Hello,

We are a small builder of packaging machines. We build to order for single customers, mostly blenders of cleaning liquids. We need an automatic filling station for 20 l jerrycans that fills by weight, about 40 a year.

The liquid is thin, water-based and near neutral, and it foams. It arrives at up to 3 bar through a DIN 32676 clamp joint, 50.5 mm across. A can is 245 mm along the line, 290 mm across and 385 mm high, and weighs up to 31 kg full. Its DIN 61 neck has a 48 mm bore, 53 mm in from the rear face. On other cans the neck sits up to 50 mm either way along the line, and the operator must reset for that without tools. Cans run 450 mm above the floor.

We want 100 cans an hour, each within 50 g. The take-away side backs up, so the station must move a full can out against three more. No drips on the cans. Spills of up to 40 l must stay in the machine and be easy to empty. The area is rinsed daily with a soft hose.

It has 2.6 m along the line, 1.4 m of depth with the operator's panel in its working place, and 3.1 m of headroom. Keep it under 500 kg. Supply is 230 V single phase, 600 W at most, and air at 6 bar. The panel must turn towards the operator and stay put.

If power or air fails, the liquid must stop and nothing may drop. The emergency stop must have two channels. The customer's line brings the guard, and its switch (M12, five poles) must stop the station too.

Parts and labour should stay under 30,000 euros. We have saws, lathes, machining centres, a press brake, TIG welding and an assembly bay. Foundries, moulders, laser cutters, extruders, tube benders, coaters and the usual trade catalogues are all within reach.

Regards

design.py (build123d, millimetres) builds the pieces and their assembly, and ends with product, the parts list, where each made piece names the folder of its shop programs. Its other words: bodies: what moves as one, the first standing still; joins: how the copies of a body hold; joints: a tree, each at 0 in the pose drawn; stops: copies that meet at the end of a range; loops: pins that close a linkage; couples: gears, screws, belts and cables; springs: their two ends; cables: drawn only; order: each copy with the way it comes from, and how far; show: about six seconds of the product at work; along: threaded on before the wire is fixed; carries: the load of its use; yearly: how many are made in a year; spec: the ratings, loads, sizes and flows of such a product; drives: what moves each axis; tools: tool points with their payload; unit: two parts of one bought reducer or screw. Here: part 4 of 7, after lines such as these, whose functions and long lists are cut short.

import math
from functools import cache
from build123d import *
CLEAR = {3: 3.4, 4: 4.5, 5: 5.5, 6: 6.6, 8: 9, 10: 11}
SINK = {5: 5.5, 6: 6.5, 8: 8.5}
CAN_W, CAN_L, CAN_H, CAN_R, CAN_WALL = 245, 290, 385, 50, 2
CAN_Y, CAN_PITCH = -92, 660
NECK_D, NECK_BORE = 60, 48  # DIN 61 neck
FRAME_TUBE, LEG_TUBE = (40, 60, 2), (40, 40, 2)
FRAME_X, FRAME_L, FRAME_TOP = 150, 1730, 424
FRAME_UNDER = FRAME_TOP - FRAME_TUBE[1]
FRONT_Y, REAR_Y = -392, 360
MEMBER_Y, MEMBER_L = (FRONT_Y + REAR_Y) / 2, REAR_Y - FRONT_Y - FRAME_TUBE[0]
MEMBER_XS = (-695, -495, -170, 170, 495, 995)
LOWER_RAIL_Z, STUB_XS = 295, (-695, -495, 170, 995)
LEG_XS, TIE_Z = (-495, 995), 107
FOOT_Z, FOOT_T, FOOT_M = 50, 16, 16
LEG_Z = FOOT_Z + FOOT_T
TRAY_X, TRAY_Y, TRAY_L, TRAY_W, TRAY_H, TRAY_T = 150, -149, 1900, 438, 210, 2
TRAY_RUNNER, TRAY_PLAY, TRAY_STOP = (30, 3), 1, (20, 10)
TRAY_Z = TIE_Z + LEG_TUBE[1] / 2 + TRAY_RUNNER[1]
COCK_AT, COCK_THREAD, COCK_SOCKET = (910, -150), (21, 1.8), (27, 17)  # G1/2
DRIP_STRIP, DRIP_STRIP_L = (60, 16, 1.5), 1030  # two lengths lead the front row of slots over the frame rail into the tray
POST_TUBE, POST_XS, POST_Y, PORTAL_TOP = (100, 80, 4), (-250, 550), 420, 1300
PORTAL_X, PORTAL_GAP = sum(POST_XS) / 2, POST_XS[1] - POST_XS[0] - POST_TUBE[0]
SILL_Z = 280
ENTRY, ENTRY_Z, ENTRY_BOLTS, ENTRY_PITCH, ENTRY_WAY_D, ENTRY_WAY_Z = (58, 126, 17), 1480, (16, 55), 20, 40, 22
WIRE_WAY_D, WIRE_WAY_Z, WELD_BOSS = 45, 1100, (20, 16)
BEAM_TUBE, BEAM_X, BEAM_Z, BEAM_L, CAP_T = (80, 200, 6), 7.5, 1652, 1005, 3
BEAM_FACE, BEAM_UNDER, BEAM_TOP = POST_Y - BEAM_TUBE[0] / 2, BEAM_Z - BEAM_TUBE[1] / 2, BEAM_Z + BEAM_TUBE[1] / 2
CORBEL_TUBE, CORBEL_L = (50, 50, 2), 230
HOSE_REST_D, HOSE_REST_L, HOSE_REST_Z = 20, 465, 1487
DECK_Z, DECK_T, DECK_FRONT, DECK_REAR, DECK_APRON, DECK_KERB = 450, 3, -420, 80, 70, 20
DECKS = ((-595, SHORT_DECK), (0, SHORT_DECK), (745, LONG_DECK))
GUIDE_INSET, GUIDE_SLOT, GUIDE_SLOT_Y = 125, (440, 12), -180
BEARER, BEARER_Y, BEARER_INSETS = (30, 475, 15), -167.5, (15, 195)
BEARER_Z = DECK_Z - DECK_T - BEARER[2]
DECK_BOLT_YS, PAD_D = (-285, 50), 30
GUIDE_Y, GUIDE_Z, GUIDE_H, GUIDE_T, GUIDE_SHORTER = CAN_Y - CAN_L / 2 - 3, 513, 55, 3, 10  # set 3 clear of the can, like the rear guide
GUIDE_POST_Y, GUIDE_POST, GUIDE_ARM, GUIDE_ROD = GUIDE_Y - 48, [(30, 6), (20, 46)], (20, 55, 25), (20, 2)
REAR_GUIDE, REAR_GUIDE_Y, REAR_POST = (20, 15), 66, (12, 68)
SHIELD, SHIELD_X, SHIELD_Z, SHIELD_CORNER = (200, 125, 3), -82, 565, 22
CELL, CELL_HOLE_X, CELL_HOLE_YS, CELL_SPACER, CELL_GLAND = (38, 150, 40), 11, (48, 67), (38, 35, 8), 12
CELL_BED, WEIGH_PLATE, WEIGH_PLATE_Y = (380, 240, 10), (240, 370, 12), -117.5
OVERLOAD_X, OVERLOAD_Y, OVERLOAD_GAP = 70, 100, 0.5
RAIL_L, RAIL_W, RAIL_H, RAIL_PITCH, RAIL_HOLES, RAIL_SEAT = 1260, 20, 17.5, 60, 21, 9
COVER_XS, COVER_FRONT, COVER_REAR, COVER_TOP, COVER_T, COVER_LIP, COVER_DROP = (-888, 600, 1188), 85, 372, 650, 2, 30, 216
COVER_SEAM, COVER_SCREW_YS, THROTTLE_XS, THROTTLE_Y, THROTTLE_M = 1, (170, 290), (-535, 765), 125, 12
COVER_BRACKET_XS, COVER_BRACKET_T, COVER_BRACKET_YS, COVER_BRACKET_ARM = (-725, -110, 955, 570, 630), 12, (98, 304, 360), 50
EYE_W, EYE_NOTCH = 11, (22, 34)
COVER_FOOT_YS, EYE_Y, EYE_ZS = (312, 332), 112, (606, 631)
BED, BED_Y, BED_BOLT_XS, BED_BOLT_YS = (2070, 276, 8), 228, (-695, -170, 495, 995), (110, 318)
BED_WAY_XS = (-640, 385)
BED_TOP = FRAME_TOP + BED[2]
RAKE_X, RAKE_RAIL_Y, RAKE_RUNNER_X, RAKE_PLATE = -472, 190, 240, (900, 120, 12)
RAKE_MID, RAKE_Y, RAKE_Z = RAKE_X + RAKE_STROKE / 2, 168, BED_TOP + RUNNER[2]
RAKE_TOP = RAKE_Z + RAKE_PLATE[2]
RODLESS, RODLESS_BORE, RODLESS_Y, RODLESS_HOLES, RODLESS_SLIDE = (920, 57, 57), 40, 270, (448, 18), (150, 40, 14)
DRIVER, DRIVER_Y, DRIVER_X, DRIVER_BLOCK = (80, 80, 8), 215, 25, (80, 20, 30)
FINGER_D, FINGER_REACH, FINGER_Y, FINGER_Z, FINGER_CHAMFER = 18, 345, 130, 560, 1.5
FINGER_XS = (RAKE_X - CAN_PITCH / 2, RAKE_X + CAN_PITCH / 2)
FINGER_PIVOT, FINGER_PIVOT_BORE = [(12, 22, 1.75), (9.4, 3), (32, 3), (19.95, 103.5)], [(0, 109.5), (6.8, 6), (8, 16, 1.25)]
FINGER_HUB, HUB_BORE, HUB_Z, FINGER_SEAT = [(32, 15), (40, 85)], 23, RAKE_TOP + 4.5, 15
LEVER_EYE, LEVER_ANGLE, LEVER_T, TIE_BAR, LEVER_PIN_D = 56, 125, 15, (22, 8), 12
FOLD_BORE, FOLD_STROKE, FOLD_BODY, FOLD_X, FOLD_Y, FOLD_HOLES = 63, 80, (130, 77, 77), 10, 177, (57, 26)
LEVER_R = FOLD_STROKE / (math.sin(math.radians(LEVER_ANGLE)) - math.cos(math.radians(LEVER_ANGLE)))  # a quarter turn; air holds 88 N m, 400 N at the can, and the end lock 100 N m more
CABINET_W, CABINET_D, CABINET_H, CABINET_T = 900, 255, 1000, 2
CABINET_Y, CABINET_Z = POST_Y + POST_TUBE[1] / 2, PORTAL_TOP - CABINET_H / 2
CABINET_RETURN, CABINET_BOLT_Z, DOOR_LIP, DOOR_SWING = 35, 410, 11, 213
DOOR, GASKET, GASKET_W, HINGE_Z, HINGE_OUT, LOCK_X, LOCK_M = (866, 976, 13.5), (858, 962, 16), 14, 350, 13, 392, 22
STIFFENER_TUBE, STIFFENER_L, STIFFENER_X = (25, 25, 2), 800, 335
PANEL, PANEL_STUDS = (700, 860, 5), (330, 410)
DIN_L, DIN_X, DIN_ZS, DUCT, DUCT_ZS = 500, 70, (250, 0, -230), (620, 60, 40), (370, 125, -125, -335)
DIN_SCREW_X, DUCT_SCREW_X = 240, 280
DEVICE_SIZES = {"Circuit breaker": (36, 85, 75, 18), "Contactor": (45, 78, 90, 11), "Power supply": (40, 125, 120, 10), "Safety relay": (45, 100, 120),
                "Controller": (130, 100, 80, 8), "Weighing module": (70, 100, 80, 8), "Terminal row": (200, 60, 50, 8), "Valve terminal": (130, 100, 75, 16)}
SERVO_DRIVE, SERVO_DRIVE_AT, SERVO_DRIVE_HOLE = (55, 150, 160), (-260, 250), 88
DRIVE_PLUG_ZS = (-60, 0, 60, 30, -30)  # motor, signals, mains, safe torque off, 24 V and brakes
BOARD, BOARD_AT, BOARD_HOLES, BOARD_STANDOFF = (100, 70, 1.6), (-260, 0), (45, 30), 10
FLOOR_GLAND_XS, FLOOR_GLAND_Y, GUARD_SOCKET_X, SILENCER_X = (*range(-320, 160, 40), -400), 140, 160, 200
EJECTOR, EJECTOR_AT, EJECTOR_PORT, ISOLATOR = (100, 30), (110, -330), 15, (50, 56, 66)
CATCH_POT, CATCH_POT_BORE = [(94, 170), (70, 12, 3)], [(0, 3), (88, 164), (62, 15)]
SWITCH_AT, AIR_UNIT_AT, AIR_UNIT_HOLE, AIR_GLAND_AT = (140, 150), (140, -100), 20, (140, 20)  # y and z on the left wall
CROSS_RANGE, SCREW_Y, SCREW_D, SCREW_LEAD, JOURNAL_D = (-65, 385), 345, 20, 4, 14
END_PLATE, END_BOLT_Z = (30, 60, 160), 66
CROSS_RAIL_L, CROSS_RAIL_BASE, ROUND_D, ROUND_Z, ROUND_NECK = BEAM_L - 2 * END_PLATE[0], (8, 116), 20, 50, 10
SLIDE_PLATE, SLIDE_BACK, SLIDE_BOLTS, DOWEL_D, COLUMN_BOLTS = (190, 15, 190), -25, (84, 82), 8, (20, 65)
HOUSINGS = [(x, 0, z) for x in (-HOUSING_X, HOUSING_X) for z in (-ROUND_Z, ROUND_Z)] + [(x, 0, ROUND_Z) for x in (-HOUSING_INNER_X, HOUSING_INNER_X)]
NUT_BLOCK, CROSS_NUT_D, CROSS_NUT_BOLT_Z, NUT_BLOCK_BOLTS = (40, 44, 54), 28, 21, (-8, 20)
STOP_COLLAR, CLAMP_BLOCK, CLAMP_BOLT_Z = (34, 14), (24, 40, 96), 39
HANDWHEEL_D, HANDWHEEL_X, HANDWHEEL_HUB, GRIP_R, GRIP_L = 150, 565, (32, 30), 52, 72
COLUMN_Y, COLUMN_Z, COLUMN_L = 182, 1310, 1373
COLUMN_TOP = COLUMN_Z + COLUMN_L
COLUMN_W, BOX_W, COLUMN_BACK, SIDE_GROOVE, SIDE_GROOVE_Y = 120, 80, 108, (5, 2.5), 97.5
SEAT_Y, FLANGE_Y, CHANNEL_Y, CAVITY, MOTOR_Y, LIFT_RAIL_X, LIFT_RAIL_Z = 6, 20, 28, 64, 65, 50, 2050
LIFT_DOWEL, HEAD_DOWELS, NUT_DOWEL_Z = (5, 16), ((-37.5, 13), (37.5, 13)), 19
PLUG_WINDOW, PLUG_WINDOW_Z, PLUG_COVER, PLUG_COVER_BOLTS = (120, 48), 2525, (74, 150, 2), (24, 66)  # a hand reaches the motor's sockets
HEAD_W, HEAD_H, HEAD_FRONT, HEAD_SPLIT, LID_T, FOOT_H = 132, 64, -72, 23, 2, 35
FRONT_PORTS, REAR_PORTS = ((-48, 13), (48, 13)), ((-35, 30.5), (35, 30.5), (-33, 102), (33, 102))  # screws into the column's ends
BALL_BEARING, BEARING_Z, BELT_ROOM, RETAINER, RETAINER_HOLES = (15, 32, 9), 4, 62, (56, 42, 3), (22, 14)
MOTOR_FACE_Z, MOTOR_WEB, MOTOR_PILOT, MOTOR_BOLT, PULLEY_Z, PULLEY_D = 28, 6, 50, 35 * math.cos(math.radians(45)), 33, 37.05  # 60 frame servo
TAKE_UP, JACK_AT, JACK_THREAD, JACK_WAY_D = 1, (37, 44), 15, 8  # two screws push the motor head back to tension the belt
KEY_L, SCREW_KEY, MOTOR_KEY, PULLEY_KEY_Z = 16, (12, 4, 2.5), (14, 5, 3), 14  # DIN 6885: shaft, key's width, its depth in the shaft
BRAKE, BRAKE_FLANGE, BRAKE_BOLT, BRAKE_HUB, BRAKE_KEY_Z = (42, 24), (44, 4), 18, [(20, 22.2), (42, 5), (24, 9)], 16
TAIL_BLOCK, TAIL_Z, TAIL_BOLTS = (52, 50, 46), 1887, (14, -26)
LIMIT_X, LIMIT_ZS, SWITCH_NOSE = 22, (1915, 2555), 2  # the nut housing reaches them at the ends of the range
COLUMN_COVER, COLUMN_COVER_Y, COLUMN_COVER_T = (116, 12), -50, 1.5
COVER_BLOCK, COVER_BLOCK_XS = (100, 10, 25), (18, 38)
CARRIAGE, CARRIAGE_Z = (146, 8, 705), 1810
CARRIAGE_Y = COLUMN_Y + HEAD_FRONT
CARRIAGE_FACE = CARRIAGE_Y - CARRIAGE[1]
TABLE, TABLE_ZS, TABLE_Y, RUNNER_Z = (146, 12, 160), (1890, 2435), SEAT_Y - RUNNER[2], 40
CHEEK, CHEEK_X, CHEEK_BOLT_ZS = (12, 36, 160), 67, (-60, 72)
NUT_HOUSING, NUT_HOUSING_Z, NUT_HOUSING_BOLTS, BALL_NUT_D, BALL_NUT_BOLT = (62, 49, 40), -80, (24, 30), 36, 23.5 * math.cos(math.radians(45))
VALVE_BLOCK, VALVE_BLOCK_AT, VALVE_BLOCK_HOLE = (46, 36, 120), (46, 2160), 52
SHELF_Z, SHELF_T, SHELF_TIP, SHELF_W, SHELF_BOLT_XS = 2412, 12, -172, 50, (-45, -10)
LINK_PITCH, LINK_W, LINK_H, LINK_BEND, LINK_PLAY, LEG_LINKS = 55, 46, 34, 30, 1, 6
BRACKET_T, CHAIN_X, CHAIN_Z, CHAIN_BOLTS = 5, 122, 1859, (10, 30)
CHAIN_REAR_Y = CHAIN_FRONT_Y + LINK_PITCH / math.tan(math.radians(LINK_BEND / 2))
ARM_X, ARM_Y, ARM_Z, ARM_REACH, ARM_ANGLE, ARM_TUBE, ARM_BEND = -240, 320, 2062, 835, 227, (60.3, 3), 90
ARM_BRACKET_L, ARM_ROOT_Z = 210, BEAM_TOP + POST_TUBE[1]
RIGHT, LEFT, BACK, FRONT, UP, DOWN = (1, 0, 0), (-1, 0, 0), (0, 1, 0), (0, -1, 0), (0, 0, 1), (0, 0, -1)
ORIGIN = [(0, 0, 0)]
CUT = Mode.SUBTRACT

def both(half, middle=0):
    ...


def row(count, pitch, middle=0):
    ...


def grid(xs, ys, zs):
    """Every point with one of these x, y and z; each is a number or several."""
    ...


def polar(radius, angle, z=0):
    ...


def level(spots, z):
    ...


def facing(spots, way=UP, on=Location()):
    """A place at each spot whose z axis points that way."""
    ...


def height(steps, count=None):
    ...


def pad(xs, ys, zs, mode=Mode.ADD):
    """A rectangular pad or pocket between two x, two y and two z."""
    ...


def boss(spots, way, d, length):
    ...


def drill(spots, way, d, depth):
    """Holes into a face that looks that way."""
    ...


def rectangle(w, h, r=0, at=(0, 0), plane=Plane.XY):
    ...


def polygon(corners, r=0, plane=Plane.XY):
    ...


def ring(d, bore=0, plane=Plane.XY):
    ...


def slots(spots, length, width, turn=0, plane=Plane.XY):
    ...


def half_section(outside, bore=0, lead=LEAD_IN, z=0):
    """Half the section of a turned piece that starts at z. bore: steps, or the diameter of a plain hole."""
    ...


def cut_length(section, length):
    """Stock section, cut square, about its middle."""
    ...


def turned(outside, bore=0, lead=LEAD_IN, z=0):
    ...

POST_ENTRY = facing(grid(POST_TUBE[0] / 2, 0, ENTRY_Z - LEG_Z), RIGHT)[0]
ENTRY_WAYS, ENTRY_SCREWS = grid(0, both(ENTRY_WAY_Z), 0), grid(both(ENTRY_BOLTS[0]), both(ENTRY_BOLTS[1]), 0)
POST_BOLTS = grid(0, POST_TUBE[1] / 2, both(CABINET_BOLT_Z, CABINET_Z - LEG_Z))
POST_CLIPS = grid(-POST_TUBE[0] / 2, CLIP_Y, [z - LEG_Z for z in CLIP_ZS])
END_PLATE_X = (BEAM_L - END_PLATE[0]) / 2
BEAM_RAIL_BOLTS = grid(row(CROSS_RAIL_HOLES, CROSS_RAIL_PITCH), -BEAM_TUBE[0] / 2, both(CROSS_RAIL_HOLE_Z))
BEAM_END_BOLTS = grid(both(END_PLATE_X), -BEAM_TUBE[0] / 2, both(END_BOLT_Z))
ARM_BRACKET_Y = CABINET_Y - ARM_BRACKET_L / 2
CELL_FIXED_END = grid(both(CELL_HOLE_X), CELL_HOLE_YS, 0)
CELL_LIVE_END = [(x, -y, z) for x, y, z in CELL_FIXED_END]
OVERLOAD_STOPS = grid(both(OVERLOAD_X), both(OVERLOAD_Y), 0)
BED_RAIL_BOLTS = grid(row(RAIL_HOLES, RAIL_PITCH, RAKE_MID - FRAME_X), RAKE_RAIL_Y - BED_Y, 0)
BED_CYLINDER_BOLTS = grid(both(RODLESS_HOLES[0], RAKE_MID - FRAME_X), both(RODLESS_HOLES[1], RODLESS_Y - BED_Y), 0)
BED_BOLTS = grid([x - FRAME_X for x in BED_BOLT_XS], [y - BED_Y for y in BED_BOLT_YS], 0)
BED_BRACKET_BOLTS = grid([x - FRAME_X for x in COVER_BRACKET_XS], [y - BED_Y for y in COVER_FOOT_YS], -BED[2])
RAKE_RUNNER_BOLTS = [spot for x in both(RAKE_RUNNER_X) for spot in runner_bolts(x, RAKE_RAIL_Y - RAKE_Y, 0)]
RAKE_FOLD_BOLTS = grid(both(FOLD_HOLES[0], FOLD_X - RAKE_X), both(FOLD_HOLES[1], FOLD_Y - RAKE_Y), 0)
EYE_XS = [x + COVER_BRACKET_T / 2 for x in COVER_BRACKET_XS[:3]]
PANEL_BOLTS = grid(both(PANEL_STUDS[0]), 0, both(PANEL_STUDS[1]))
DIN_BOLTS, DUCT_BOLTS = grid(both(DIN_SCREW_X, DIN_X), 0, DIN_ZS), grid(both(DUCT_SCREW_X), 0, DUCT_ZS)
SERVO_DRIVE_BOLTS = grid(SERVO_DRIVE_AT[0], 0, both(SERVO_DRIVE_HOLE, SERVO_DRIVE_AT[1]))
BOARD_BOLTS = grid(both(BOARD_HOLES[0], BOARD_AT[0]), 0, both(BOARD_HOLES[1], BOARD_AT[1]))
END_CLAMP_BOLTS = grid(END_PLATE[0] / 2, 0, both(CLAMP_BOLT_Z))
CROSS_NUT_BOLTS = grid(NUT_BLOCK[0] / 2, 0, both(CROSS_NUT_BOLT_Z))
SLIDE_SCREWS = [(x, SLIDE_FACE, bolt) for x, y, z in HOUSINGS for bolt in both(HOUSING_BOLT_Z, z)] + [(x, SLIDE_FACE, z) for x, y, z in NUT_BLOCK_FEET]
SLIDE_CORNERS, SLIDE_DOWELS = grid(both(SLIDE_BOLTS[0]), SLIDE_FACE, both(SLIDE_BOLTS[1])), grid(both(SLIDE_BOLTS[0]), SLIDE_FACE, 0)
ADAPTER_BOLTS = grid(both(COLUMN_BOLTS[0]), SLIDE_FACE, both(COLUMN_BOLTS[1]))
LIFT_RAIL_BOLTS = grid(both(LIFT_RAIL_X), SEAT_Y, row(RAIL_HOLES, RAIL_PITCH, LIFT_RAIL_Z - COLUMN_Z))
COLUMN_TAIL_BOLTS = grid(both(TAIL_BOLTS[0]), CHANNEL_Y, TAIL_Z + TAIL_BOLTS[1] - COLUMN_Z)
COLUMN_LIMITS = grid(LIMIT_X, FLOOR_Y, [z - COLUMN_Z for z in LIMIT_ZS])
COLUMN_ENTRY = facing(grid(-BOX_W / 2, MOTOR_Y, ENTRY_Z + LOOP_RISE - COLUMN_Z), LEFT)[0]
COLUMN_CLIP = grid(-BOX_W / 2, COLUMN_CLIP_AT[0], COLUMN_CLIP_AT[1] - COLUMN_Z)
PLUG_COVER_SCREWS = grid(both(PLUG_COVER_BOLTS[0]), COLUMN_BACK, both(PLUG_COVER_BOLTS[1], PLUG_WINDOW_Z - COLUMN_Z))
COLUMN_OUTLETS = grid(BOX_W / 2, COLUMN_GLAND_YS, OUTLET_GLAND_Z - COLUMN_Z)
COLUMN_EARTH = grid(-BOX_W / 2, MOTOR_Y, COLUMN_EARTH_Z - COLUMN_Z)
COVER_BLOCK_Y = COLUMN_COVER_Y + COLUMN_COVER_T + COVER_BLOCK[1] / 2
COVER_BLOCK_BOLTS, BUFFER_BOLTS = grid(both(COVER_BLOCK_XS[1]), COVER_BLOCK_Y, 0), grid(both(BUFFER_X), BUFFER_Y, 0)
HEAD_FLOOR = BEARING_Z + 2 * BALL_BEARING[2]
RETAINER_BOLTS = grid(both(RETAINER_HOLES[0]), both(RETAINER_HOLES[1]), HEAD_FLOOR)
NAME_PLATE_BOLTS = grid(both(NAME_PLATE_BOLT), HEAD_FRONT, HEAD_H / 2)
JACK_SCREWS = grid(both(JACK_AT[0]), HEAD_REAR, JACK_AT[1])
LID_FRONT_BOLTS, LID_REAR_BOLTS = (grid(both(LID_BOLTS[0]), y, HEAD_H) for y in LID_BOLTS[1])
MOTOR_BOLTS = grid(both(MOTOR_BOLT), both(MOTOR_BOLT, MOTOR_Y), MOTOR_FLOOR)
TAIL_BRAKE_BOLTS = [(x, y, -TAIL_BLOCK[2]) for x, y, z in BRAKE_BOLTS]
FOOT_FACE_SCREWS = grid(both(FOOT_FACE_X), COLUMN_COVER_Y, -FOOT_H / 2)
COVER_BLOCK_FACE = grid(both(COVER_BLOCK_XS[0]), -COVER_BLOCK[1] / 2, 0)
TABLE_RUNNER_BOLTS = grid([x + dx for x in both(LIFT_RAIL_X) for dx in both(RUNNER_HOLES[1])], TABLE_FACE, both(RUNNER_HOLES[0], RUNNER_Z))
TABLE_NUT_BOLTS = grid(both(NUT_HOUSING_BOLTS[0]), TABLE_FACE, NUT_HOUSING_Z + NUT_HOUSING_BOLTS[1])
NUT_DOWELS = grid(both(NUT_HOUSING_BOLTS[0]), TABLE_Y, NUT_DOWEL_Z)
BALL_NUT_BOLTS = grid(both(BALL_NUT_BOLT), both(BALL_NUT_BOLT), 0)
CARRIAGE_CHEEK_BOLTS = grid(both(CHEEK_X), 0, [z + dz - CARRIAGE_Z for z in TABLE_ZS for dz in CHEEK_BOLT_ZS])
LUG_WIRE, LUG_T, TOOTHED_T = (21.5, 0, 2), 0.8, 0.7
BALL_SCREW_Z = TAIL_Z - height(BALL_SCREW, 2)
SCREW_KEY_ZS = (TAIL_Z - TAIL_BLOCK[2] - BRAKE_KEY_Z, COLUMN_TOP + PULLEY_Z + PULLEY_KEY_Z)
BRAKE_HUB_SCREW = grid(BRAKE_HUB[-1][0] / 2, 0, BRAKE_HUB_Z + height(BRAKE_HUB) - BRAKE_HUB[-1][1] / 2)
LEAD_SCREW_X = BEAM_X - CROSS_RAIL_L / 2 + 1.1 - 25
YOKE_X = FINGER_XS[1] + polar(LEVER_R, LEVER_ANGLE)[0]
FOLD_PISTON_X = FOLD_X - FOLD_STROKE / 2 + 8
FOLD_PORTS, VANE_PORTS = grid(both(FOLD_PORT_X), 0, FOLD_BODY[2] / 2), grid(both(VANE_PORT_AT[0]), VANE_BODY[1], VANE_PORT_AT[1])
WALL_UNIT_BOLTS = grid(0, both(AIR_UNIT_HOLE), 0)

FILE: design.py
def make_din_rail():
    side = [(0, 13.5), (6.5, 13.5), (6.5, 17.5), (7.5, 17.5), (7.5, 12.5), (1, 12.5)]  # EN 60715, 35 x 7.5
    with BuildPart() as rail:
        extrude(polygon(side + [(y, -z) for y, z in side[::-1]], plane=Plane.YZ), amount=DIN_L / 2, both=True)
        drill(grid(both(DIN_SCREW_X), 0, 0), FRONT, CLEAR[5], 1)
    return rail.part


def rail_device(w, h, d, pitch=5):
    """A case that clips on the mounting rail, with a row of terminals above and below; y = 0 on the mounting plate."""
    side = [(5, 17), (5, h / 2), (0.7 * d, h / 2), (0.7 * d, h / 2 - 14), (d, h / 2 - 14)]
    with BuildPart() as case:
        extrude(polygon([(7.5, 17.5), (6.5, 17.5), (6.5, 17)] + side + [(y, -z) for y, z in side[::-1]] + [(6.5, -17), (6.5, -17.5), (7.5, -17.5)], plane=Plane.YZ), amount=w / 2, both=True)
        with Locations(*grid(row(int(w // pitch) - (pitch < 8), pitch), 0.7 * d, both(h / 2 - 7))):
            Box(3, 8, 4, mode=CUT)
    return case.part


def make_circuit_breaker():
    return rail_device(*DEVICE_SIZES["Circuit breaker"])


def make_contactor():
    return rail_device(*DEVICE_SIZES["Contactor"])


def make_power_supply():
    return rail_device(*DEVICE_SIZES["Power supply"])


def make_safety_relay():
    return rail_device(*DEVICE_SIZES["Safety relay"])


def make_controller():
    return rail_device(*DEVICE_SIZES["Controller"])


def make_weighing_module():
    return rail_device(*DEVICE_SIZES["Weighing module"])


def make_terminal_row():
    return rail_device(*DEVICE_SIZES["Terminal row"])


def make_valve_terminal():
    return rail_device(*DEVICE_SIZES["Valve terminal"])


def make_servo_drive():
    w, d, h = SERVO_DRIVE
    with BuildPart() as drive:
        pad(both(w / 2), (0, d), both(h / 2))
        pad(both(w / 2), (0, 4), both(SERVO_DRIVE_HOLE + 8))
        with Locations(*grid(10, d, DRIVE_PLUG_ZS)):
            Box(16, 20, 24)  # plugs
        with Locations(*grid(-w / 2, row(8, 14, d / 2), 0)):
            Box(24, 8, h, mode=CUT)  # fins
        drill(grid(0, 0, both(SERVO_DRIVE_HOLE)), FRONT, CLEAR[5], 4)
    return drive.part


def make_wiring_duct():
    length, d, h = DUCT
    with BuildPart() as duct:
        pad(both(length / 2), (0, d), both(h / 2))
        pad(both(length / 2), (d - 2, d), both(h / 2 + 0.5))
        pad(both(length / 2), (2, d), both(h / 2 - 1.5), CUT)
        with Locations(*grid(row(30, 20), d, 0)):
            Box(10, 2 * (d - 12), 2 * h, mode=CUT)
        drill(grid(both(DUCT_SCREW_X), 0, 0), FRONT, CLEAR[5], 2)
    return duct.part


def make_duct_lid():
    z = DUCT[2] / 2
    side = [(0, z + 0.5), (-2, z + 0.5), (-2, z), (-4, z + 0.6), (-4, z + 2), (1.5, z + 2)]
    return cut_length(polygon(side + [(y, -v) for y, v in side[::-1]], plane=Plane.YZ), DUCT[0])


HINGE_Y = DOOR[2] - 6.5


def make_hinge_pin_half():
    with BuildPart() as half:
        revolve(half_section([(12, 30), (7, 22)], lead=0, z=-30), Axis.Z)
        pad((0, 4), (-HINGE_Y, 0), (-30, 0))
    return half.part


def make_hinge_eye_half():
    with BuildPart() as half:
        extrude(ring(12), amount=30)
        pad((0, HINGE_OUT), (-4.5, 3), (0, 30))
        drill(ORIGIN, DOWN, 7.2, 24)
    return half.part


LOCK_DEPTH = DOOR[2] + CABINET_T
LOCK_END = grid(0, 0, -LOCK_DEPTH - 4)


def make_lock_body():
    return turned([(LOCK_M, LOCK_DEPTH), (28, 4)], 12.1, 0, -LOCK_DEPTH)


def make_lock_insert():
    with BuildPart() as insert:
        revolve(half_section([(12, LOCK_DEPTH + 4.1), (18, 3)], lead=0, z=-LOCK_DEPTH), Axis.Z)
        pad(both(4), both(4), (LOCK_END[0][2], 15))
        drill(LOCK_END, DOWN, 5, 10)
    return insert.part


def make_lock_tongue():
    with BuildPart() as tongue:
        extrude(slots([(8, 0)], 33, 17, plane=Plane.XY.offset(-LOCK_DEPTH)), amount=-4)
        ramps = [(y, z - LOCK_DEPTH) for y, z in ((-21.5, -11.5), (-21.5, -7.5), (-8.5, 0), (8.5, 0), (21.5, -7.5), (21.5, -11.5), (8.5, -4), (-8.5, -4))]
        extrude(polygon(ramps, plane=Plane.YZ.offset(14)), amount=14.5, dir=RIGHT)  # the wings draw the door onto its gasket
        pad(both(4.05), both(4.05), (LOCK_END[0][2], 0), CUT)
    return tongue.part


# ---------------------------------------------------------------- the work: a jerrycan, its neck on the z axis

def can_body(inset):
    top = CAN_H - 8 - inset
    with BuildPart() as body:
        extrude(rectangle(CAN_W - 2 * inset, CAN_L - 2 * inset, CAN_R - inset, (0, CAN_Y), Plane.XY.offset(inset)), amount=top - inset)
        fillet(body.edges().group_by(Axis.Z)[-1], 38 - inset)
        fillet(body.edges().group_by(Axis.Z)[0], 22 - inset)
        floor = rectangle(96 + 2 * inset, 240 + 2 * inset, 30, (0, -20), Plane.XY.offset(top - 34))
        mouth = rectangle(170 + 2 * inset, 350 + 2 * inset, 45, (0, -20), Plane.XY.offset(top + 3))
        loft([floor, mouth], mode=CUT)
    return body.part


def make_jerrycan():
    with BuildPart() as can:
        add(can_body(0))
        boss(grid(0, 0, CAN_H), DOWN, NECK_D - 5, 50)
        boss(grid(0, 0, [CAN_H - 3, CAN_H - 11, CAN_H - 19]), DOWN, NECK_D, 4)
        handle = [(-186, -26), (-186, -10), (-42, -10), (-42, -44), (-56, -44), (-60, -24), (-160, -24), (-160, -32)]
        extrude(polygon([(y, CAN_H + z) for y, z in handle], 3, Plane.YZ), amount=13, both=True)
        add(can_body(CAN_WALL), mode=CUT)
        drill(grid(0, 0, CAN_H), UP, NECK_BORE, 60)
    return can.part


# ---------------------------------------------------------------- where each copy stands

def at(spots, on=Location()):
    return [on * Pos(*spot) for spot in spots]


def beyond(spots, way, by, on=Location()):
    """Places for screws whose heads bear that far out from these holes."""
    return facing([Vector(spot) + Vector(way) * by for spot in spots], way, on)


def radial(r, angle, z):
    return facing([polar(r, angle, z)], polar(1, angle))


AT, SCREWS = {}, {}
FLIP = Rot(0, 180, 0)


def screws(name, standard, m, length, places):
    AT[name], SCREWS[name] = places, (standard, m, length)


# Base frame and portal
FRAME_Z = FRAME_TOP - FRAME_TUBE[1] / 2
LEG_SPOTS, POST_SPOTS = [(x, y) for x in LEG_XS for y in (FRONT_Y, REAR_Y)], [(x, POST_Y) for x in POST_XS]
POST_LEFT, POST_RIGHT = both(POST_TUBE[0] / 2, POST_XS[0])
ON_POST, ON_BEAM = Pos(POST_XS[0], POST_Y, LEG_Z), Pos(BEAM_X, POST_Y, BEAM_Z)
AT["Frame rail"] = at(grid(FRAME_X, (FRONT_Y, REAR_Y), FRAME_Z))
AT["Cross member"] = at(grid(MEMBER_XS, MEMBER_Y, FRAME_Z))
AT["Lower rail"] = [Pos(FRAME_X, FRONT_Y, LOWER_RAIL_Z)]
AT["Stub"] = at(grid(STUB_XS, FRONT_Y, LOWER_RAIL_Z + LEG_TUBE[1] / 2))
AT["Front leg"] = at(grid(LEG_XS, FRONT_Y, LEG_Z))
AT["Rear leg"] = at(grid(LEG_XS, REAR_Y, LEG_Z))
AT["Leg tie"] = at(grid(LEG_XS, MEMBER_Y, TIE_Z))
AT["Leg plate"] = at(level(LEG_SPOTS, FOOT_Z))
AT["Post plate"] = at(level(POST_SPOTS, FOOT_Z))
AT["Levelling foot"] = at(level(LEG_SPOTS + POST_SPOTS, 0))
AT["Foot nut"] = facing(level(LEG_SPOTS + POST_SPOTS, FOOT_Z), DOWN)
AT["Left post"] = [ON_POST]
AT["Right post"] = [Pos(POST_XS[1], POST_Y, LEG_Z)]
AT["Portal rail"] = [Pos(POST_RIGHT, POST_Y, PORTAL_TOP - POST_TUBE[0] / 2)]
AT["Portal sill"] = [Pos(PORTAL_X, POST_Y, SILL_Z)]
AT["Cross beam"] = [ON_BEAM]
AT["Beam cap"] = at(grid(both((BEAM_L + CAP_T) / 2), 0, 0), ON_BEAM)
AT["Corbel"] = [Pos(POST_LEFT - CORBEL_L / 2, POST_Y, BEAM_UNDER - CORBEL_TUBE[1] / 2)]
AT["Hose rest"] = facing(grid(POST_LEFT, POST_Y, HOSE_REST_Z), LEFT)
AT["Rest grip"] = [AT["Hose rest"][0] * Pos(0, 0, HOSE_REST_L - 80)]
AT["Arm bracket"] = [Pos(ARM_X, ARM_BRACKET_Y, BEAM_TOP + POST_TUBE[1] / 2)]
AT["Bracket cap"] = at(grid(0, both((ARM_BRACKET_L + CAP_T) / 2), 0), AT["Arm bracket"][0])
AT["Spill tray"] = [Pos(TRAY_X, TRAY_Y, TRAY_Z)]
AT["Tray end"] = [AT["Spill tray"][0] * Rot(0, 0, turn) * Pos(TRAY_L / 2, 0, 0) for turn in (180, 0)]
AT["Tray runner"] = [AT["Spill tray"][0] * Rot(0, 0, turn) * Pos(0, -TRAY_W / 2 - TRAY_PLAY - TRAY_RUNNER[1], -TRAY_RUNNER[1]) for turn in (0, 180)]
AT["Tray stop"] = [AT["Spill tray"][0] * Pos(-(TRAY_L + TRAY_STOP[0]) / 2 - TRAY_T - TRAY_PLAY, 0, 0)]
AT["Drain socket"] = facing(grid(*COCK_AT, 0), DOWN, AT["Spill tray"][0])
AT["Drain cock"] = [AT["Drain socket"][0] * Pos(0, 0, COCK_SOCKET[1])]
AT["Drip strip"] = at(grid(both(DRIP_STRIP_L / 2, FRAME_X), FRONT_Y - FRAME_TUBE[0] / 2, FRAME_TOP))

# Decks, guides and scale
GUIDE_XS = [x for middle, length in DECKS for x in both(length / 2 - GUIDE_INSET, middle)]
BEARER_XS = [x for middle, length in DECKS for inset in BEARER_INSETS for x in both(length / 2 - inset, middle)]
DECK_BOLTS = grid([x for x in MEMBER_XS if x in BEARER_XS], DECK_BOLT_YS, FRAME_TOP)
GUIDE_ARM_Z = DECK_Z + height(GUIDE_POST)
GUIDE_ROD_Z, REAR_GUIDE_Z = GUIDE_ARM_Z + GUIDE_ARM[2] / 2, DECK_Z + REAR_POST[1]
SHORT_XS, LONG_X = [DECKS[0][0], DECKS[1][0]], DECKS[2][0]
SHIELD_Y = GUIDE_Y - GUIDE_T - GUIDE_ARM[1]
ON_CELL = Pos(0, CAN_Y, FRAME_UNDER)
CELL_TOP = CELL_SPACER[2] + CELL[2]
AT["Infeed deck"], AT["Scale deck"], AT["Outfeed deck"] = ([Pos(middle, 0, DECK_Z)] for middle, length in DECKS)
AT["Bearer"] = at(grid(BEARER_XS, BEARER_Y, BEARER_Z))
AT["Deck pad"] = at(DECK_BOLTS)
screws("Deck screw", "ISO4762", 8, 20, beyond(DECK_BOLTS, DOWN, FRAME_TUBE[2]))
AT["Front guide"] = at(grid(SHORT_XS, GUIDE_Y, GUIDE_Z))
AT["Long front guide"] = [Pos(LONG_X, GUIDE_Y, GUIDE_Z)]
AT["Guide arm"] = at(grid(GUIDE_XS, GUIDE_POST_Y, GUIDE_ARM_Z))
AT["Guide rod"] = at(grid(SHORT_XS, GUIDE_POST_Y, GUIDE_ROD_Z))
AT["Long guide rod"] = [Pos(LONG_X, GUIDE_POST_Y, GUIDE_ROD_Z)]
AT["Guide post"] = at(grid(GUIDE_XS, GUIDE_POST_Y, DECK_Z))
AT["Guide nut"] = at(grid(GUIDE_XS, GUIDE_POST_Y, DECK_Z - DECK_T))
screws("Guide screw", "ISO4762", 8, 90, at(grid(GUIDE_XS, GUIDE_POST_Y, GUIDE_ARM_Z + GUIDE_ARM[2])))
AT["Rear guide"] = at(grid(SHORT_XS, REAR_GUIDE_Y, REAR_GUIDE_Z))
AT["Long rear guide"] = [Pos(LONG_X, REAR_GUIDE_Y, REAR_GUIDE_Z)]
AT["Rear guide post"] = at(grid(GUIDE_XS, REAR_GUIDE_Y - 3, DECK_Z))
AT["Reflector shield"] = [Pos(SHIELD_X, SHIELD_Y, SHIELD_Z)]
AT["Reflector"] = [Pos(COVER_BRACKET_XS[1] + COVER_BRACKET_T, SHIELD_Y, EYE_ZS[0])]
AT["Cell bed"] = [ON_CELL]
AT["Cell spacer"] = [ON_CELL, ON_CELL * Pos(0, -sum(CELL_HOLE_YS), CELL_TOP)]
AT["Load cell"] = [ON_CELL * Pos(0, 0, CELL_SPACER[2])]
AT["Weigh plate"] = [ON_CELL * Pos(0, 0, CELL_TOP + CELL_SPACER[2])]
screws("Cell foot screw", "ISO4762", 8, 35, beyond(CELL_FIXED_END, DOWN, CELL_BED[2], ON_CELL))
screws("Cell top screw", "ISO4762", 8, 40, beyond(CELL_LIVE_END, UP, WEIGH_PLATE[2], AT["Weigh plate"][0]))
screws("Scale deck screw", "ISO4762", 8, 25, beyond(grid(BEARER_XS[6:8], DECK_BOLT_YS, BEARER_Z), DOWN, WEIGH_PLATE[2]))
screws("Overload stop", "ISO4017", 8, 70, beyond(OVERLOAD_STOPS, DOWN, 70 + OVERLOAD_GAP, AT["Weigh plate"][0]))
AT["Stop nut"] = at(OVERLOAD_STOPS, ON_CELL)

# Rake
ON_BED, ON_RAKE = Pos(FRAME_X, BED_Y, BED_TOP), Pos(RAKE_X, RAKE_Y, RAKE_TOP)
HUBS, PIVOT_Z = grid(FINGER_XS, FINGER_Y, HUB_Z), RAKE_TOP - height(FINGER_PIVOT, 2)
LEVER_PINS = [tuple(Vector(hub) + Vector(polar(LEVER_R, LEVER_ANGLE, LEVER_T))) for hub in HUBS]
PIVOT_TOPS, FOLD_Z = grid(FINGER_XS, FINGER_Y, PIVOT_Z + height(FINGER_PIVOT)), RAKE_TOP + FOLD_BODY[2] / 2
DRIVER_TOP = RAKE_TOP + DRIVER_BLOCK[2] + DRIVER[2]
AT["Drive bed"] = [ON_BED]
screws("Bed screw", "ISO4762", 8, 10, beyond(BED_BOLTS, DOWN, BED[2] + FRAME_TUBE[2], ON_BED))
AT["Rake rail"] = [Pos(RAKE_MID, RAKE_RAIL_Y, BED_TOP)]
screws("Rake rail screw", "ISO4762", 5, 16, beyond(BED_RAIL_BOLTS, UP, RAIL_SEAT, ON_BED))
AT["Rake runner"] = at(grid(both(RAKE_RUNNER_X, RAKE_X), RAKE_RAIL_Y, BED_TOP))
AT["Rodless cylinder"] = [Pos(RAKE_MID, RODLESS_Y, BED_TOP)]
AT["Rodless piston"] = [Pos(RAKE_X, RODLESS_Y, BED_TOP)]
screws("Rodless cylinder screw", "ISO4762", 6, 65, beyond(BED_CYLINDER_BOLTS, UP, RODLESS[2], ON_BED))
AT["Rake plate"] = [ON_RAKE]

AT["Runner washer"] = at(RAKE_RUNNER_BOLTS, ON_RAKE)
screws("Rake runner screw", "ISO4762", 5, 18, beyond(RAKE_RUNNER_BOLTS, UP, 1, ON_RAKE))
AT["Driver block"] = [Pos(RAKE_X, DRIVER_Y, RAKE_TOP)]
AT["Driver plate"] = [Pos(RAKE_X, DRIVER_Y, RAKE_TOP + DRIVER_BLOCK[2])]
screws("Driver block screw", "ISO4762", 6, 50, at(grid(both(DRIVER_X, RAKE_X), DRIVER_Y, DRIVER_TOP)))
screws("Driver screw", "ISO4762", 6, 16, at(grid(both(DRIVER_X, RAKE_X), RODLESS_Y, DRIVER_TOP)))
AT["Finger pivot"] = at(grid(FINGER_XS, FINGER_Y, PIVOT_Z))
AT["Pivot nut"] = facing(grid(FINGER_XS, FINGER_Y, RAKE_Z), DOWN)
AT["Finger hub"] = at(HUBS)
AT["Hub bush"] = [place for hub in HUBS for place in facing([hub], DOWN) + beyond([hub], UP, height(FINGER_HUB))]
AT["Hub washer"] = at(PIVOT_TOPS)
screws("Hub screw", "ISO4762", 8, 16, beyond(PIVOT_TOPS, UP, 3))
AT["Finger"] = facing(grid(FINGER_XS, FINGER_Y - FINGER_SEAT, FINGER_Z), FRONT)
AT["Finger lever"] = [place * Rot(0, 0, LEVER_ANGLE) for place in at(HUBS)]
AT["Lever pin"] = at(LEVER_PINS)
AT["Pin spacer"] = beyond(LEVER_PINS[:1], UP, TIE_BAR[1] + 1)
AT["Tie bar"] = [Pos(CAN_PITCH / 2, 0, 0.2) * AT["Lever pin"][0]]
AT["Yoke"] = [Pos(YOKE_X, FOLD_Y, FOLD_Z) * FLIP]
AT["Fold cylinder"] = [Pos(FOLD_X, FOLD_Y, FOLD_Z) * Rot(0, 0, 180)]
AT["Fold rod"] = facing(grid(FOLD_PISTON_X, FOLD_Y, FOLD_Z), LEFT)
AT["Fold throttle"] = [place * Rot(0, 0, 180) for place in at(FOLD_PORTS, AT["Fold cylinder"][0])]
screws("Fold cylinder screw", "ISO4762", 6, 90, beyond(RAKE_FOLD_BOLTS, UP, FOLD_BODY[2], ON_RAKE))
AT["Cover bracket"] = at(grid(COVER_BRACKET_XS, 0, BED_TOP))
screws("Cover bracket screw", "ISO4762", 6, 20, facing(BED_BRACKET_BOLTS, DOWN, ON_BED))
AT["Photo eye"] = at(grid(EYE_XS, EYE_Y, sum(EYE_ZS) / 2))
screws("Photo eye screw", "ISO4762", 3, 20, beyond(grid(EYE_XS, EYE_Y, EYE_ZS), RIGHT, EYE_W))
AT["Rake cover"] = [Pos((COVER_XS[0] + COVER_XS[1] - COVER_SEAM) / 2, 0, COVER_TOP)]
AT["Outfeed cover"] = [Pos((COVER_XS[1] + COVER_XS[2]) / 2, 0, COVER_TOP)]
AT["Cover end"] = at(grid((COVER_XS[0] - COVER_T / 2, COVER_XS[2] + COVER_T / 2), 0, COVER_TOP))
screws("Cover screw", "ISO7380", 6, 12, at(grid(COVER_BRACKET_XS, COVER_SCREW_YS, COVER_TOP)))
AT["Throttle"] = at(grid(THROTTLE_XS, THROTTLE_Y, COVER_TOP - COVER_T))
AT["Throttle nut"] = at(grid(THROTTLE_XS, THROTTLE_Y, COVER_TOP))
AT["Bed grommet"] = at(grid(BED_WAY_XS, RODLESS_Y, BED_TOP))

# Cabinet
ON_CABINET = Pos(PORTAL_X, CABINET_Y, CABINET_Z)
ON_PANEL, ON_DOOR = ON_CABINET * Pos(0, CABINET_T + WELD_BOSS[1] + PANEL[2], 0), ON_CABINET * Pos(0, CABINET_D + DOOR[2], 0)
FLOOR_GLANDS, AIR_GLAND = grid(FLOOR_GLAND_XS, FLOOR_GLAND_Y, -CABINET_H / 2), grid(-CABINET_W / 2, *AIR_GLAND_AT)
MAIN_SWITCH = grid(-CABINET_W / 2, *SWITCH_AT)
RAIL_DEVICES = {"Circuit breaker": (-140, 0), "Contactor": ((-90, -40), 0), "Power supply": (20, 0), "Safety relay": (70, 0),
                "Controller": (-90, 1), "Weighing module": (20, 1), "Valve terminal": (200, 1), "Terminal row": ((-50, 170), 2)}  # x and rail
AT["Cabinet shell"] = [ON_CABINET]
AT["Cabinet roof"] = [ON_CABINET * Pos(0, 0, CABINET_H / 2 - CABINET_T)]
AT["Cabinet floor"] = [ON_CABINET * Pos(0, 0, -CABINET_H / 2)]
AT["Lintel"] = at(grid(0, CABINET_D, both((CABINET_H - CABINET_RETURN) / 2 - CABINET_T)), ON_CABINET)
screws("Cabinet screw", "ISO4762", 8, 12, facing(grid(POST_XS, CABINET_Y + CABINET_T, both(CABINET_BOLT_Z, CABINET_Z)), BACK))
AT["Door"] = [ON_DOOR]
IN_DOOR = ON_DOOR * Pos(0, -CABINET_T - STIFFENER_TUBE[0] / 2, 0)
AT["Door stiffener"] = at(grid(both(STIFFENER_X), 0, 0), IN_DOOR) + facing(grid(0, 0, both((STIFFENER_L + STIFFENER_TUBE[0]) / 2)), RIGHT, IN_DOOR)
AT["Door gasket"] = [ON_DOOR * Pos(0, -CABINET_T - GASKET[2], 0)]  # squeezed by 28%
AT["Hinge pin half"] = AT["Hinge eye half"] = at(grid(-DOOR[0] / 2 - HINGE_OUT, CABINET_D + HINGE_Y, both(HINGE_Z)), ON_CABINET)
AT["Lock body"] = AT["Lock insert"] = AT["Lock tongue"] = facing(grid(LOCK_X, 0, both(HINGE_Z)), BACK, ON_DOOR)
screws("Lock screw", "ISO7380", 5, 8, [facing(LOCK_END, DOWN, lock)[0] for lock in AT["Lock body"]])
AT["Lock nut"] = facing(grid(LOCK_X, -CABINET_T, both(HINGE_Z)), FRONT, ON_DOOR)
AT["Weld boss"] = (beyond(PANEL_BOLTS, FRONT, PANEL[2], ON_PANEL) + beyond(BEAM_END_BOLTS, FRONT, -WELD_BOSS[1], ON_BEAM)
                   + [place for post in AT["Left post"] + AT["Right post"] for place in beyond(POST_BOLTS, BACK, -WELD_BOSS[1], post)])
AT["Earth stud"] = (at(grid(280, FLOOR_GLAND_Y, CABINET_T - CABINET_H / 2), ON_CABINET) + facing(grid(-280, -CABINET_T, -HINGE_Z), FRONT, ON_DOOR)
                    + facing(grid(0, 0, -POST_TUBE[0] / 2), DOWN, AT["Portal sill"][0]))  # cabinet, door and frame
AT["Earth washer"] = ([stud * Pos(0, 0, 1) for stud in AT["Earth stud"]]
                      + [facing(COLUMN_EARTH, LEFT, Pos(0, COLUMN_Y, COLUMN_Z))[0] * Rot(0, 0, -90)])  # the column slides on polymer, so it has its own earth
AT["Earth lug"] = [washer * Pos(0, 0, TOOTHED_T) for washer in AT["Earth washer"]]
AT["Earth nut"] = [lug * Pos(0, 0, LUG_T) for lug in AT["Earth lug"][:-1]]
screws("Earth screw", "ISO4762", 6, 10, [AT["Earth lug"][-1] * Pos(0, 0, LUG_T)])
AT["Mounting plate"] = [ON_PANEL]
screws("Panel screw", "ISO4762", 8, 16, facing(PANEL_BOLTS, BACK, ON_PANEL))
AT["Din rail"] = at(grid(DIN_X, 0, DIN_ZS), ON_PANEL)
screws("Din rail screw", "ISO7380", 5, 8, beyond(DIN_BOLTS, BACK, 1, ON_PANEL))
AT.update({name: at(grid(x, 0, DIN_ZS[rail]), ON_PANEL) for name, (x, rail) in RAIL_DEVICES.items()})
AT["Wiring duct"] = at(grid(0, 0, DUCT_ZS), ON_PANEL)
AT["Duct lid"] = at(grid(0, DUCT[1], DUCT_ZS), ON_PANEL)
screws("Duct screw", "ISO7380", 5, 8, beyond(DUCT_BOLTS, BACK, 2, ON_PANEL))
AT["Servo drive"] = [ON_PANEL * Pos(SERVO_DRIVE_AT[0], 0, SERVO_DRIVE_AT[1])]
screws("Servo drive screw", "ISO4762", 5, 10, beyond(SERVO_DRIVE_BOLTS, BACK, 4, ON_PANEL))
AT["Output board"] = facing(grid(BOARD_AT[0], BOARD_STANDOFF, BOARD_AT[1]), BACK, ON_PANEL)
AT["Board spacer"] = facing(BOARD_BOLTS, BACK, ON_PANEL)
screws("Board screw", "ISO4762", 3, 16, beyond(BOARD_BOLTS, BACK, BOARD_STANDOFF + BOARD[2], ON_PANEL))
AT["Main switch"] = facing(MAIN_SWITCH, LEFT, ON_CABINET)
AT["Air unit"] = at(grid(-CABINET_W / 2, *AIR_UNIT_AT), ON_CABINET)
screws("Air unit screw", "ISO4762", 5, 10, facing(grid(CABINET_T, both(AIR_UNIT_HOLE), 0), RIGHT, AT["Air unit"][0]))
AT["Isolator"] = beyond(MAIN_SWITCH, RIGHT, CABINET_T, ON_CABINET)
AT["Drip ejector"] = at(grid(-CABINET_W / 2, *EJECTOR_AT), ON_CABINET)
AT["Catch pot"] = [AT["Drip ejector"][0] * Pos(-EJECTOR[0] / 2, 0, -EJECTOR[1] / 2 - CATCH_POT[0][1])]
screws("Ejector screw", "ISO4762", 5, 10, beyond(WALL_UNIT_BOLTS, RIGHT, CABINET_T, AT["Drip ejector"][0]))
BULKHEADS = grid((GUARD_SOCKET_X, SILENCER_X), FLOOR_GLAND_Y, -CABINET_H / 2)
AT["Guard socket"], AT["Silencer"] = (facing([spot], DOWN, ON_CABINET) for spot in BULKHEADS)
AT["Post grommet"] = facing(grid(POST_XS[0], CABINET_Y + CABINET_T, WIRE_WAY_Z), BACK)
AT["Gland locknut"] = beyond(FLOOR_GLANDS + BULKHEADS, UP, CABINET_T, ON_CABINET) + beyond(AIR_GLAND, RIGHT, CABINET_T, ON_CABINET)

# Cross slide
ON_SCREW = Pos(0, SCREW_Y, BEAM_Z)
RAIL_ENDS, BEAM_END = both(CROSS_RAIL_L / 2, BEAM_X), BEAM_X + BEAM_L / 2
COLLAR_X = CROSS_RANGE[0] - NUT_BLOCK[0] / 2 - STOP_COLLAR[1]
AT["Double rail"] = [ON_SCREW * Pos(BEAM_X, 0, 0)]
screws("Double rail screw", "ISO7380", 6, 16, beyond(BEAM_RAIL_BOLTS, FRONT, CROSS_RAIL_BASE[0], ON_BEAM))
AT["End plate"] = [ON_SCREW * Pos(BEAM_X - END_PLATE_X, 0, 0) * FLIP, ON_SCREW * Pos(BEAM_X + END_PLATE_X, 0, 0)]
screws("End plate screw", "ISO4762", 8, 60, beyond(BEAM_END_BOLTS, FRONT, END_PLATE[1] - SINK[8], ON_BEAM))
AT["Screw bush"] = facing(grid(RAIL_ENDS[0], 0, 0), RIGHT, ON_SCREW) + facing(grid(RAIL_ENDS[1], 0, 0), LEFT, ON_SCREW)
AT["Lead screw"] = facing(grid(LEAD_SCREW_X, 0, 0), RIGHT, ON_SCREW)
AT["Lead nut"] = [ON_SCREW * Pos(NUT_BLOCK[0] / 2, 0, 0)]
screws("Lead nut screw", "ISO4762", 5, 16, beyond(CROSS_NUT_BOLTS, RIGHT, 8, ON_SCREW))
AT["Stop collar"] = facing(grid(COLLAR_X, 0, 0), RIGHT, ON_SCREW)
screws("Collar set screw", "ISO4026", 6, 6, beyond(grid(COLLAR_X + STOP_COLLAR[1] / 2, 0, SCREW_D / 2), UP, 6, ON_SCREW))
AT["Clamp block"] = [ON_SCREW * Pos(BEAM_END + CLAMP_BLOCK[0] / 2, 0, 0)]
screws("Clamp block screw", "ISO4762", 5, 35, beyond(END_CLAMP_BOLTS, RIGHT, CLAMP_BLOCK[0], AT["End plate"][1]))
AT["Screw lever"] = beyond(grid(0, JOURNAL_D / 2, 0), BACK, 16, AT["Clamp block"][0])
AT["Position counter"] = [ON_SCREW * Pos(BEAM_END + CLAMP_BLOCK[0], 0, 0)]
AT["Handwheel"] = facing(grid(HANDWHEEL_X, 0, 0), RIGHT, ON_SCREW)
screws("Handwheel set screw", "ISO4026", 6, 10, at(grid(HANDWHEEL_X + 10, 0, HANDWHEEL_HUB[0] / 2), ON_SCREW))
AT["Bearing housing"] = AT["Liner"] = at(HOUSINGS, ON_SCREW)
AT["Nut block"] = AT["Slide plate"] = AT["Adapter plate"] = [ON_SCREW]
screws("Slide screw", "ISO4762", 6, 20, beyond(SLIDE_SCREWS, FRONT, -SINK[6], ON_SCREW))
AT["Dowel"] = beyond(SLIDE_DOWELS, FRONT, -14, ON_SCREW)
screws("Adapter screw", "ISO4762", 8, 30, beyond(SLIDE_CORNERS, FRONT, SLIDE_PLATE[1], ON_SCREW))
screws("Column screw", "ISO4762", 8, 16, beyond(ADAPTER_BOLTS, BACK, -SINK[8], ON_SCREW))

# Column
ON_COLUMN, ON_HEAD, ON_TAIL = (Pos(0, COLUMN_Y, z) for z in (COLUMN_Z, COLUMN_TOP, TAIL_Z))
ON_MOTOR, FLAT_BACK = ON_HEAD * Pos(0, MOTOR_Y, 0), Rot(0, 0, 90)
UPENDED = Location(Plane((0, 0, 0), x_dir=UP, z_dir=FRONT))
AT["Column body"] = AT["Column foot"] = AT["Box plug"] = [ON_COLUMN]
AT["Lift rail"] = [place * UPENDED for place in at(grid(both(LIFT_RAIL_X), COLUMN_Y + SEAT_Y, LIFT_RAIL_Z))]
screws("Lift rail screw", "ISO4762", 5, 20, beyond(LIFT_RAIL_BOLTS, FRONT, RAIL_SEAT, ON_COLUMN))
AT["Lift runner"] = [place * UPENDED for place in at(grid(both(LIFT_RAIL_X), COLUMN_Y + SEAT_Y, [z + RUNNER_Z for z in TABLE_ZS]))]
screws("Column foot screw", "ISO4762", 5, 50, facing(level(FRONT_PORTS + REAR_PORTS, -FOOT_H), DOWN, ON_COLUMN))
screws("Foot face screw", "ISO7380", 6, 8, facing(FOOT_FACE_SCREWS, FRONT, ON_COLUMN))
AT["Bearing head"] = AT["Motor head"] = [ON_HEAD]
AT["Head lid"] = [ON_HEAD * Pos(0, 0, HEAD_H)]
AT["Head washer"] = at(level(FRONT_PORTS + REAR_PORTS, HEAD_H), ON_HEAD)
screws("Head screw", "ISO4762", 5, 80, at(level(FRONT_PORTS + REAR_PORTS, HEAD_H + 1), ON_HEAD))
screws("Lid screw", "ISO7380", 4, 10, beyond(LID_FRONT_BOLTS + LID_REAR_BOLTS, UP, LID_T, ON_HEAD))
screws("Jack screw", "ISO4026", 5, 16, beyond(JACK_SCREWS, FRONT, 16 - TAKE_UP, ON_HEAD))
AT["Lift dowel"] = beyond(level(HEAD_DOWELS, 0), UP, -LIFT_DOWEL[1] / 2, ON_HEAD) + beyond(NUT_DOWELS, FRONT, -LIFT_DOWEL[1] / 2, Pos(0, COLUMN_Y, TABLE_ZS[1] + NUT_HOUSING_Z))
AT["Plug cover"] = [Pos(0, COLUMN_Y + COLUMN_BACK, PLUG_WINDOW_Z)]
screws("Plug cover screw", "ISO7380", 4, 10, beyond(PLUG_COVER_SCREWS, BACK, PLUG_COVER[2], ON_COLUMN))
AT["Head plate"] = [ON_HEAD * Pos(0, HEAD_FRONT, HEAD_H / 2)]
screws("Head plate screw", "ISO4762", 5, 12, beyond(NAME_PLATE_BOLTS, FRONT, CARRIAGE[1] - SINK[5], ON_HEAD))
AT["Thrust inner ring"] = AT["Thrust outer ring"] = [ON_HEAD * Pos(0, 0, BEARING_Z)]
AT["Bearing retainer"] = AT["Bearing nut"] = [ON_HEAD * Pos(0, 0, HEAD_FLOOR)]
screws("Retainer screw", "ISO4762", 5, 12, beyond(RETAINER_BOLTS, UP, RETAINER[2], ON_HEAD))
AT["Tail block"] = [ON_TAIL]
AT["Tail inner ring"] = AT["Tail outer ring"] = [ON_TAIL * Pos(0, 0, -BALL_BEARING[2])]
screws("Tail block screw", "ISO4762", 5, 50, beyond(COLUMN_TAIL_BOLTS, FRONT, TAIL_BLOCK[1] - SINK[5], ON_COLUMN))
AT["Ball screw"] = [Pos(0, COLUMN_Y, BALL_SCREW_Z) * FLAT_BACK]
AT["Screw key"] = [Pos(0, COLUMN_Y, z) * FLAT_BACK for z in SCREW_KEY_ZS]
AT["Motor key"] = [ON_MOTOR * Pos(0, 0, PULLEY_Z + PULLEY_KEY_Z)]
AT["Screw brake"] = AT["Brake hub"] = facing(grid(0, 0, -TAIL_BLOCK[2]), DOWN, ON_TAIL * FLAT_BACK)
screws("Brake screw", "ISO4762", 3, 10, beyond(TAIL_BRAKE_BOLTS, DOWN, BRAKE_FLANGE[1], ON_TAIL))
screws("Brake set screw", "ISO4026", 4, 6, facing(BRAKE_HUB_SCREW, RIGHT, AT["Brake hub"][0]))
AT["Servo motor"] = AT["Servo rotor"] = [ON_MOTOR * Pos(0, 0, MOTOR_FACE_Z)]
screws("Motor screw", "ISO4762", 5, 12, at(MOTOR_BOLTS, ON_HEAD))
AT["Screw pulley"] = [ON_HEAD * Pos(0, 0, PULLEY_Z) * FLAT_BACK]
AT["Motor pulley"] = [ON_MOTOR * Pos(0, 0, PULLEY_Z)]
screws("Pulley set screw", "ISO4026", 5, 8, facing(grid(13, 0, 4), RIGHT, AT["Screw pulley"][0]) + facing(grid(14, 0, 4), RIGHT, AT["Motor pulley"][0]))
AT["Timing belt"] = [ON_HEAD * Pos(0, 0, PULLEY_Z + 10.5)]
AT["Limit switch"] = beyond(COLUMN_LIMITS, FRONT, -SWITCH_NOSE, ON_COLUMN)
AT["Top buffer"] = facing(BUFFER_BOLTS, DOWN, ON_HEAD)
AT["Shock absorber"] = at(BUFFER_BOLTS, ON_COLUMN)
AT["Cover block"] = [ON_COLUMN * Pos(0, COVER_BLOCK_Y, COVER_BLOCK[2] / 2), ON_HEAD * Pos(0, COVER_BLOCK_Y, -COVER_BLOCK[2] / 2)]
screws("Cover block screw", "ISO4762", 5, 35, beyond(COVER_BLOCK_BOLTS, UP, COVER_BLOCK[2], ON_COLUMN) + beyond(COVER_BLOCK_BOLTS, DOWN, COVER_BLOCK[2], ON_HEAD))
AT["Column cover"] = [ON_COLUMN * Pos(0, COLUMN_COVER_Y, COLUMN_L / 2)]
screws("Column cover screw", "ISO7380", 4, 10, [place for block in AT["Cover block"] for place in beyond(COVER_BLOCK_FACE, FRONT, COLUMN_COVER_T, block)])
AT["Cable gland"] = facing(FLOOR_GLANDS, DOWN, ON_CABINET) + facing(AIR_GLAND, LEFT, ON_CABINET) + facing(COLUMN_OUTLETS, RIGHT, ON_COLUMN)
AT["Cable entry"] = [ON_POST * POST_ENTRY, ON_COLUMN * COLUMN_ENTRY]
screws("Entry screw", "ISO4762", 5, 25, [place for entry in AT["Cable entry"] for place in beyond(ENTRY_SCREWS, UP, ENTRY[2], entry)])
AT["Tube clip"] = facing(POST_CLIPS, LEFT, ON_POST) + facing(COLUMN_CLIP, LEFT, ON_COLUMN)

# Carriage
ON_CARRIAGE, ON_WING, ON_ANCHOR = Pos(0, CARRIAGE_Y, CARRIAGE_Z), Pos(0, CARRIAGE_FACE, CHAIN_Z), Pos(0, CHAIN_REAR_Y - LINK_H / 2, CHAIN_Z)
ON_VALVES, ON_SHELF = Pos(VALVE_BLOCK_AT[0], CARRIAGE_FACE, VALVE_BLOCK_AT[1]), Pos(0, 0, SHELF_Z)
AT["Lift table"] = at(grid(0, COLUMN_Y, TABLE_ZS))
screws("Table screw", "ISO4762", 5, 12, [place for table in AT["Lift table"] for place in beyond(TABLE_RUNNER_BOLTS, FRONT, -SINK[5], table)])
AT["Nut housing"] = AT["Ball nut"] = [AT["Lift table"][1] * Pos(0, 0, NUT_HOUSING_Z)]
screws("Nut housing screw", "ISO4762", 6, 16, beyond(TABLE_NUT_BOLTS, FRONT, -SINK[6], AT["Lift table"][1]))
screws("Ball nut screw", "ISO4762", 6, 20, beyond(BALL_NUT_BOLTS, DOWN, 10, AT["Ball nut"][0]))
AT["Cheek"] = at(grid(both(CHEEK_X), CARRIAGE_Y + CHEEK[1] / 2, TABLE_ZS))
AT["Carriage plate"] = [ON_CARRIAGE]
screws("Carriage screw", "ISO4762", 6, 55, beyond(CARRIAGE_CHEEK_BOLTS, FRONT, CARRIAGE[1], ON_CARRIAGE))
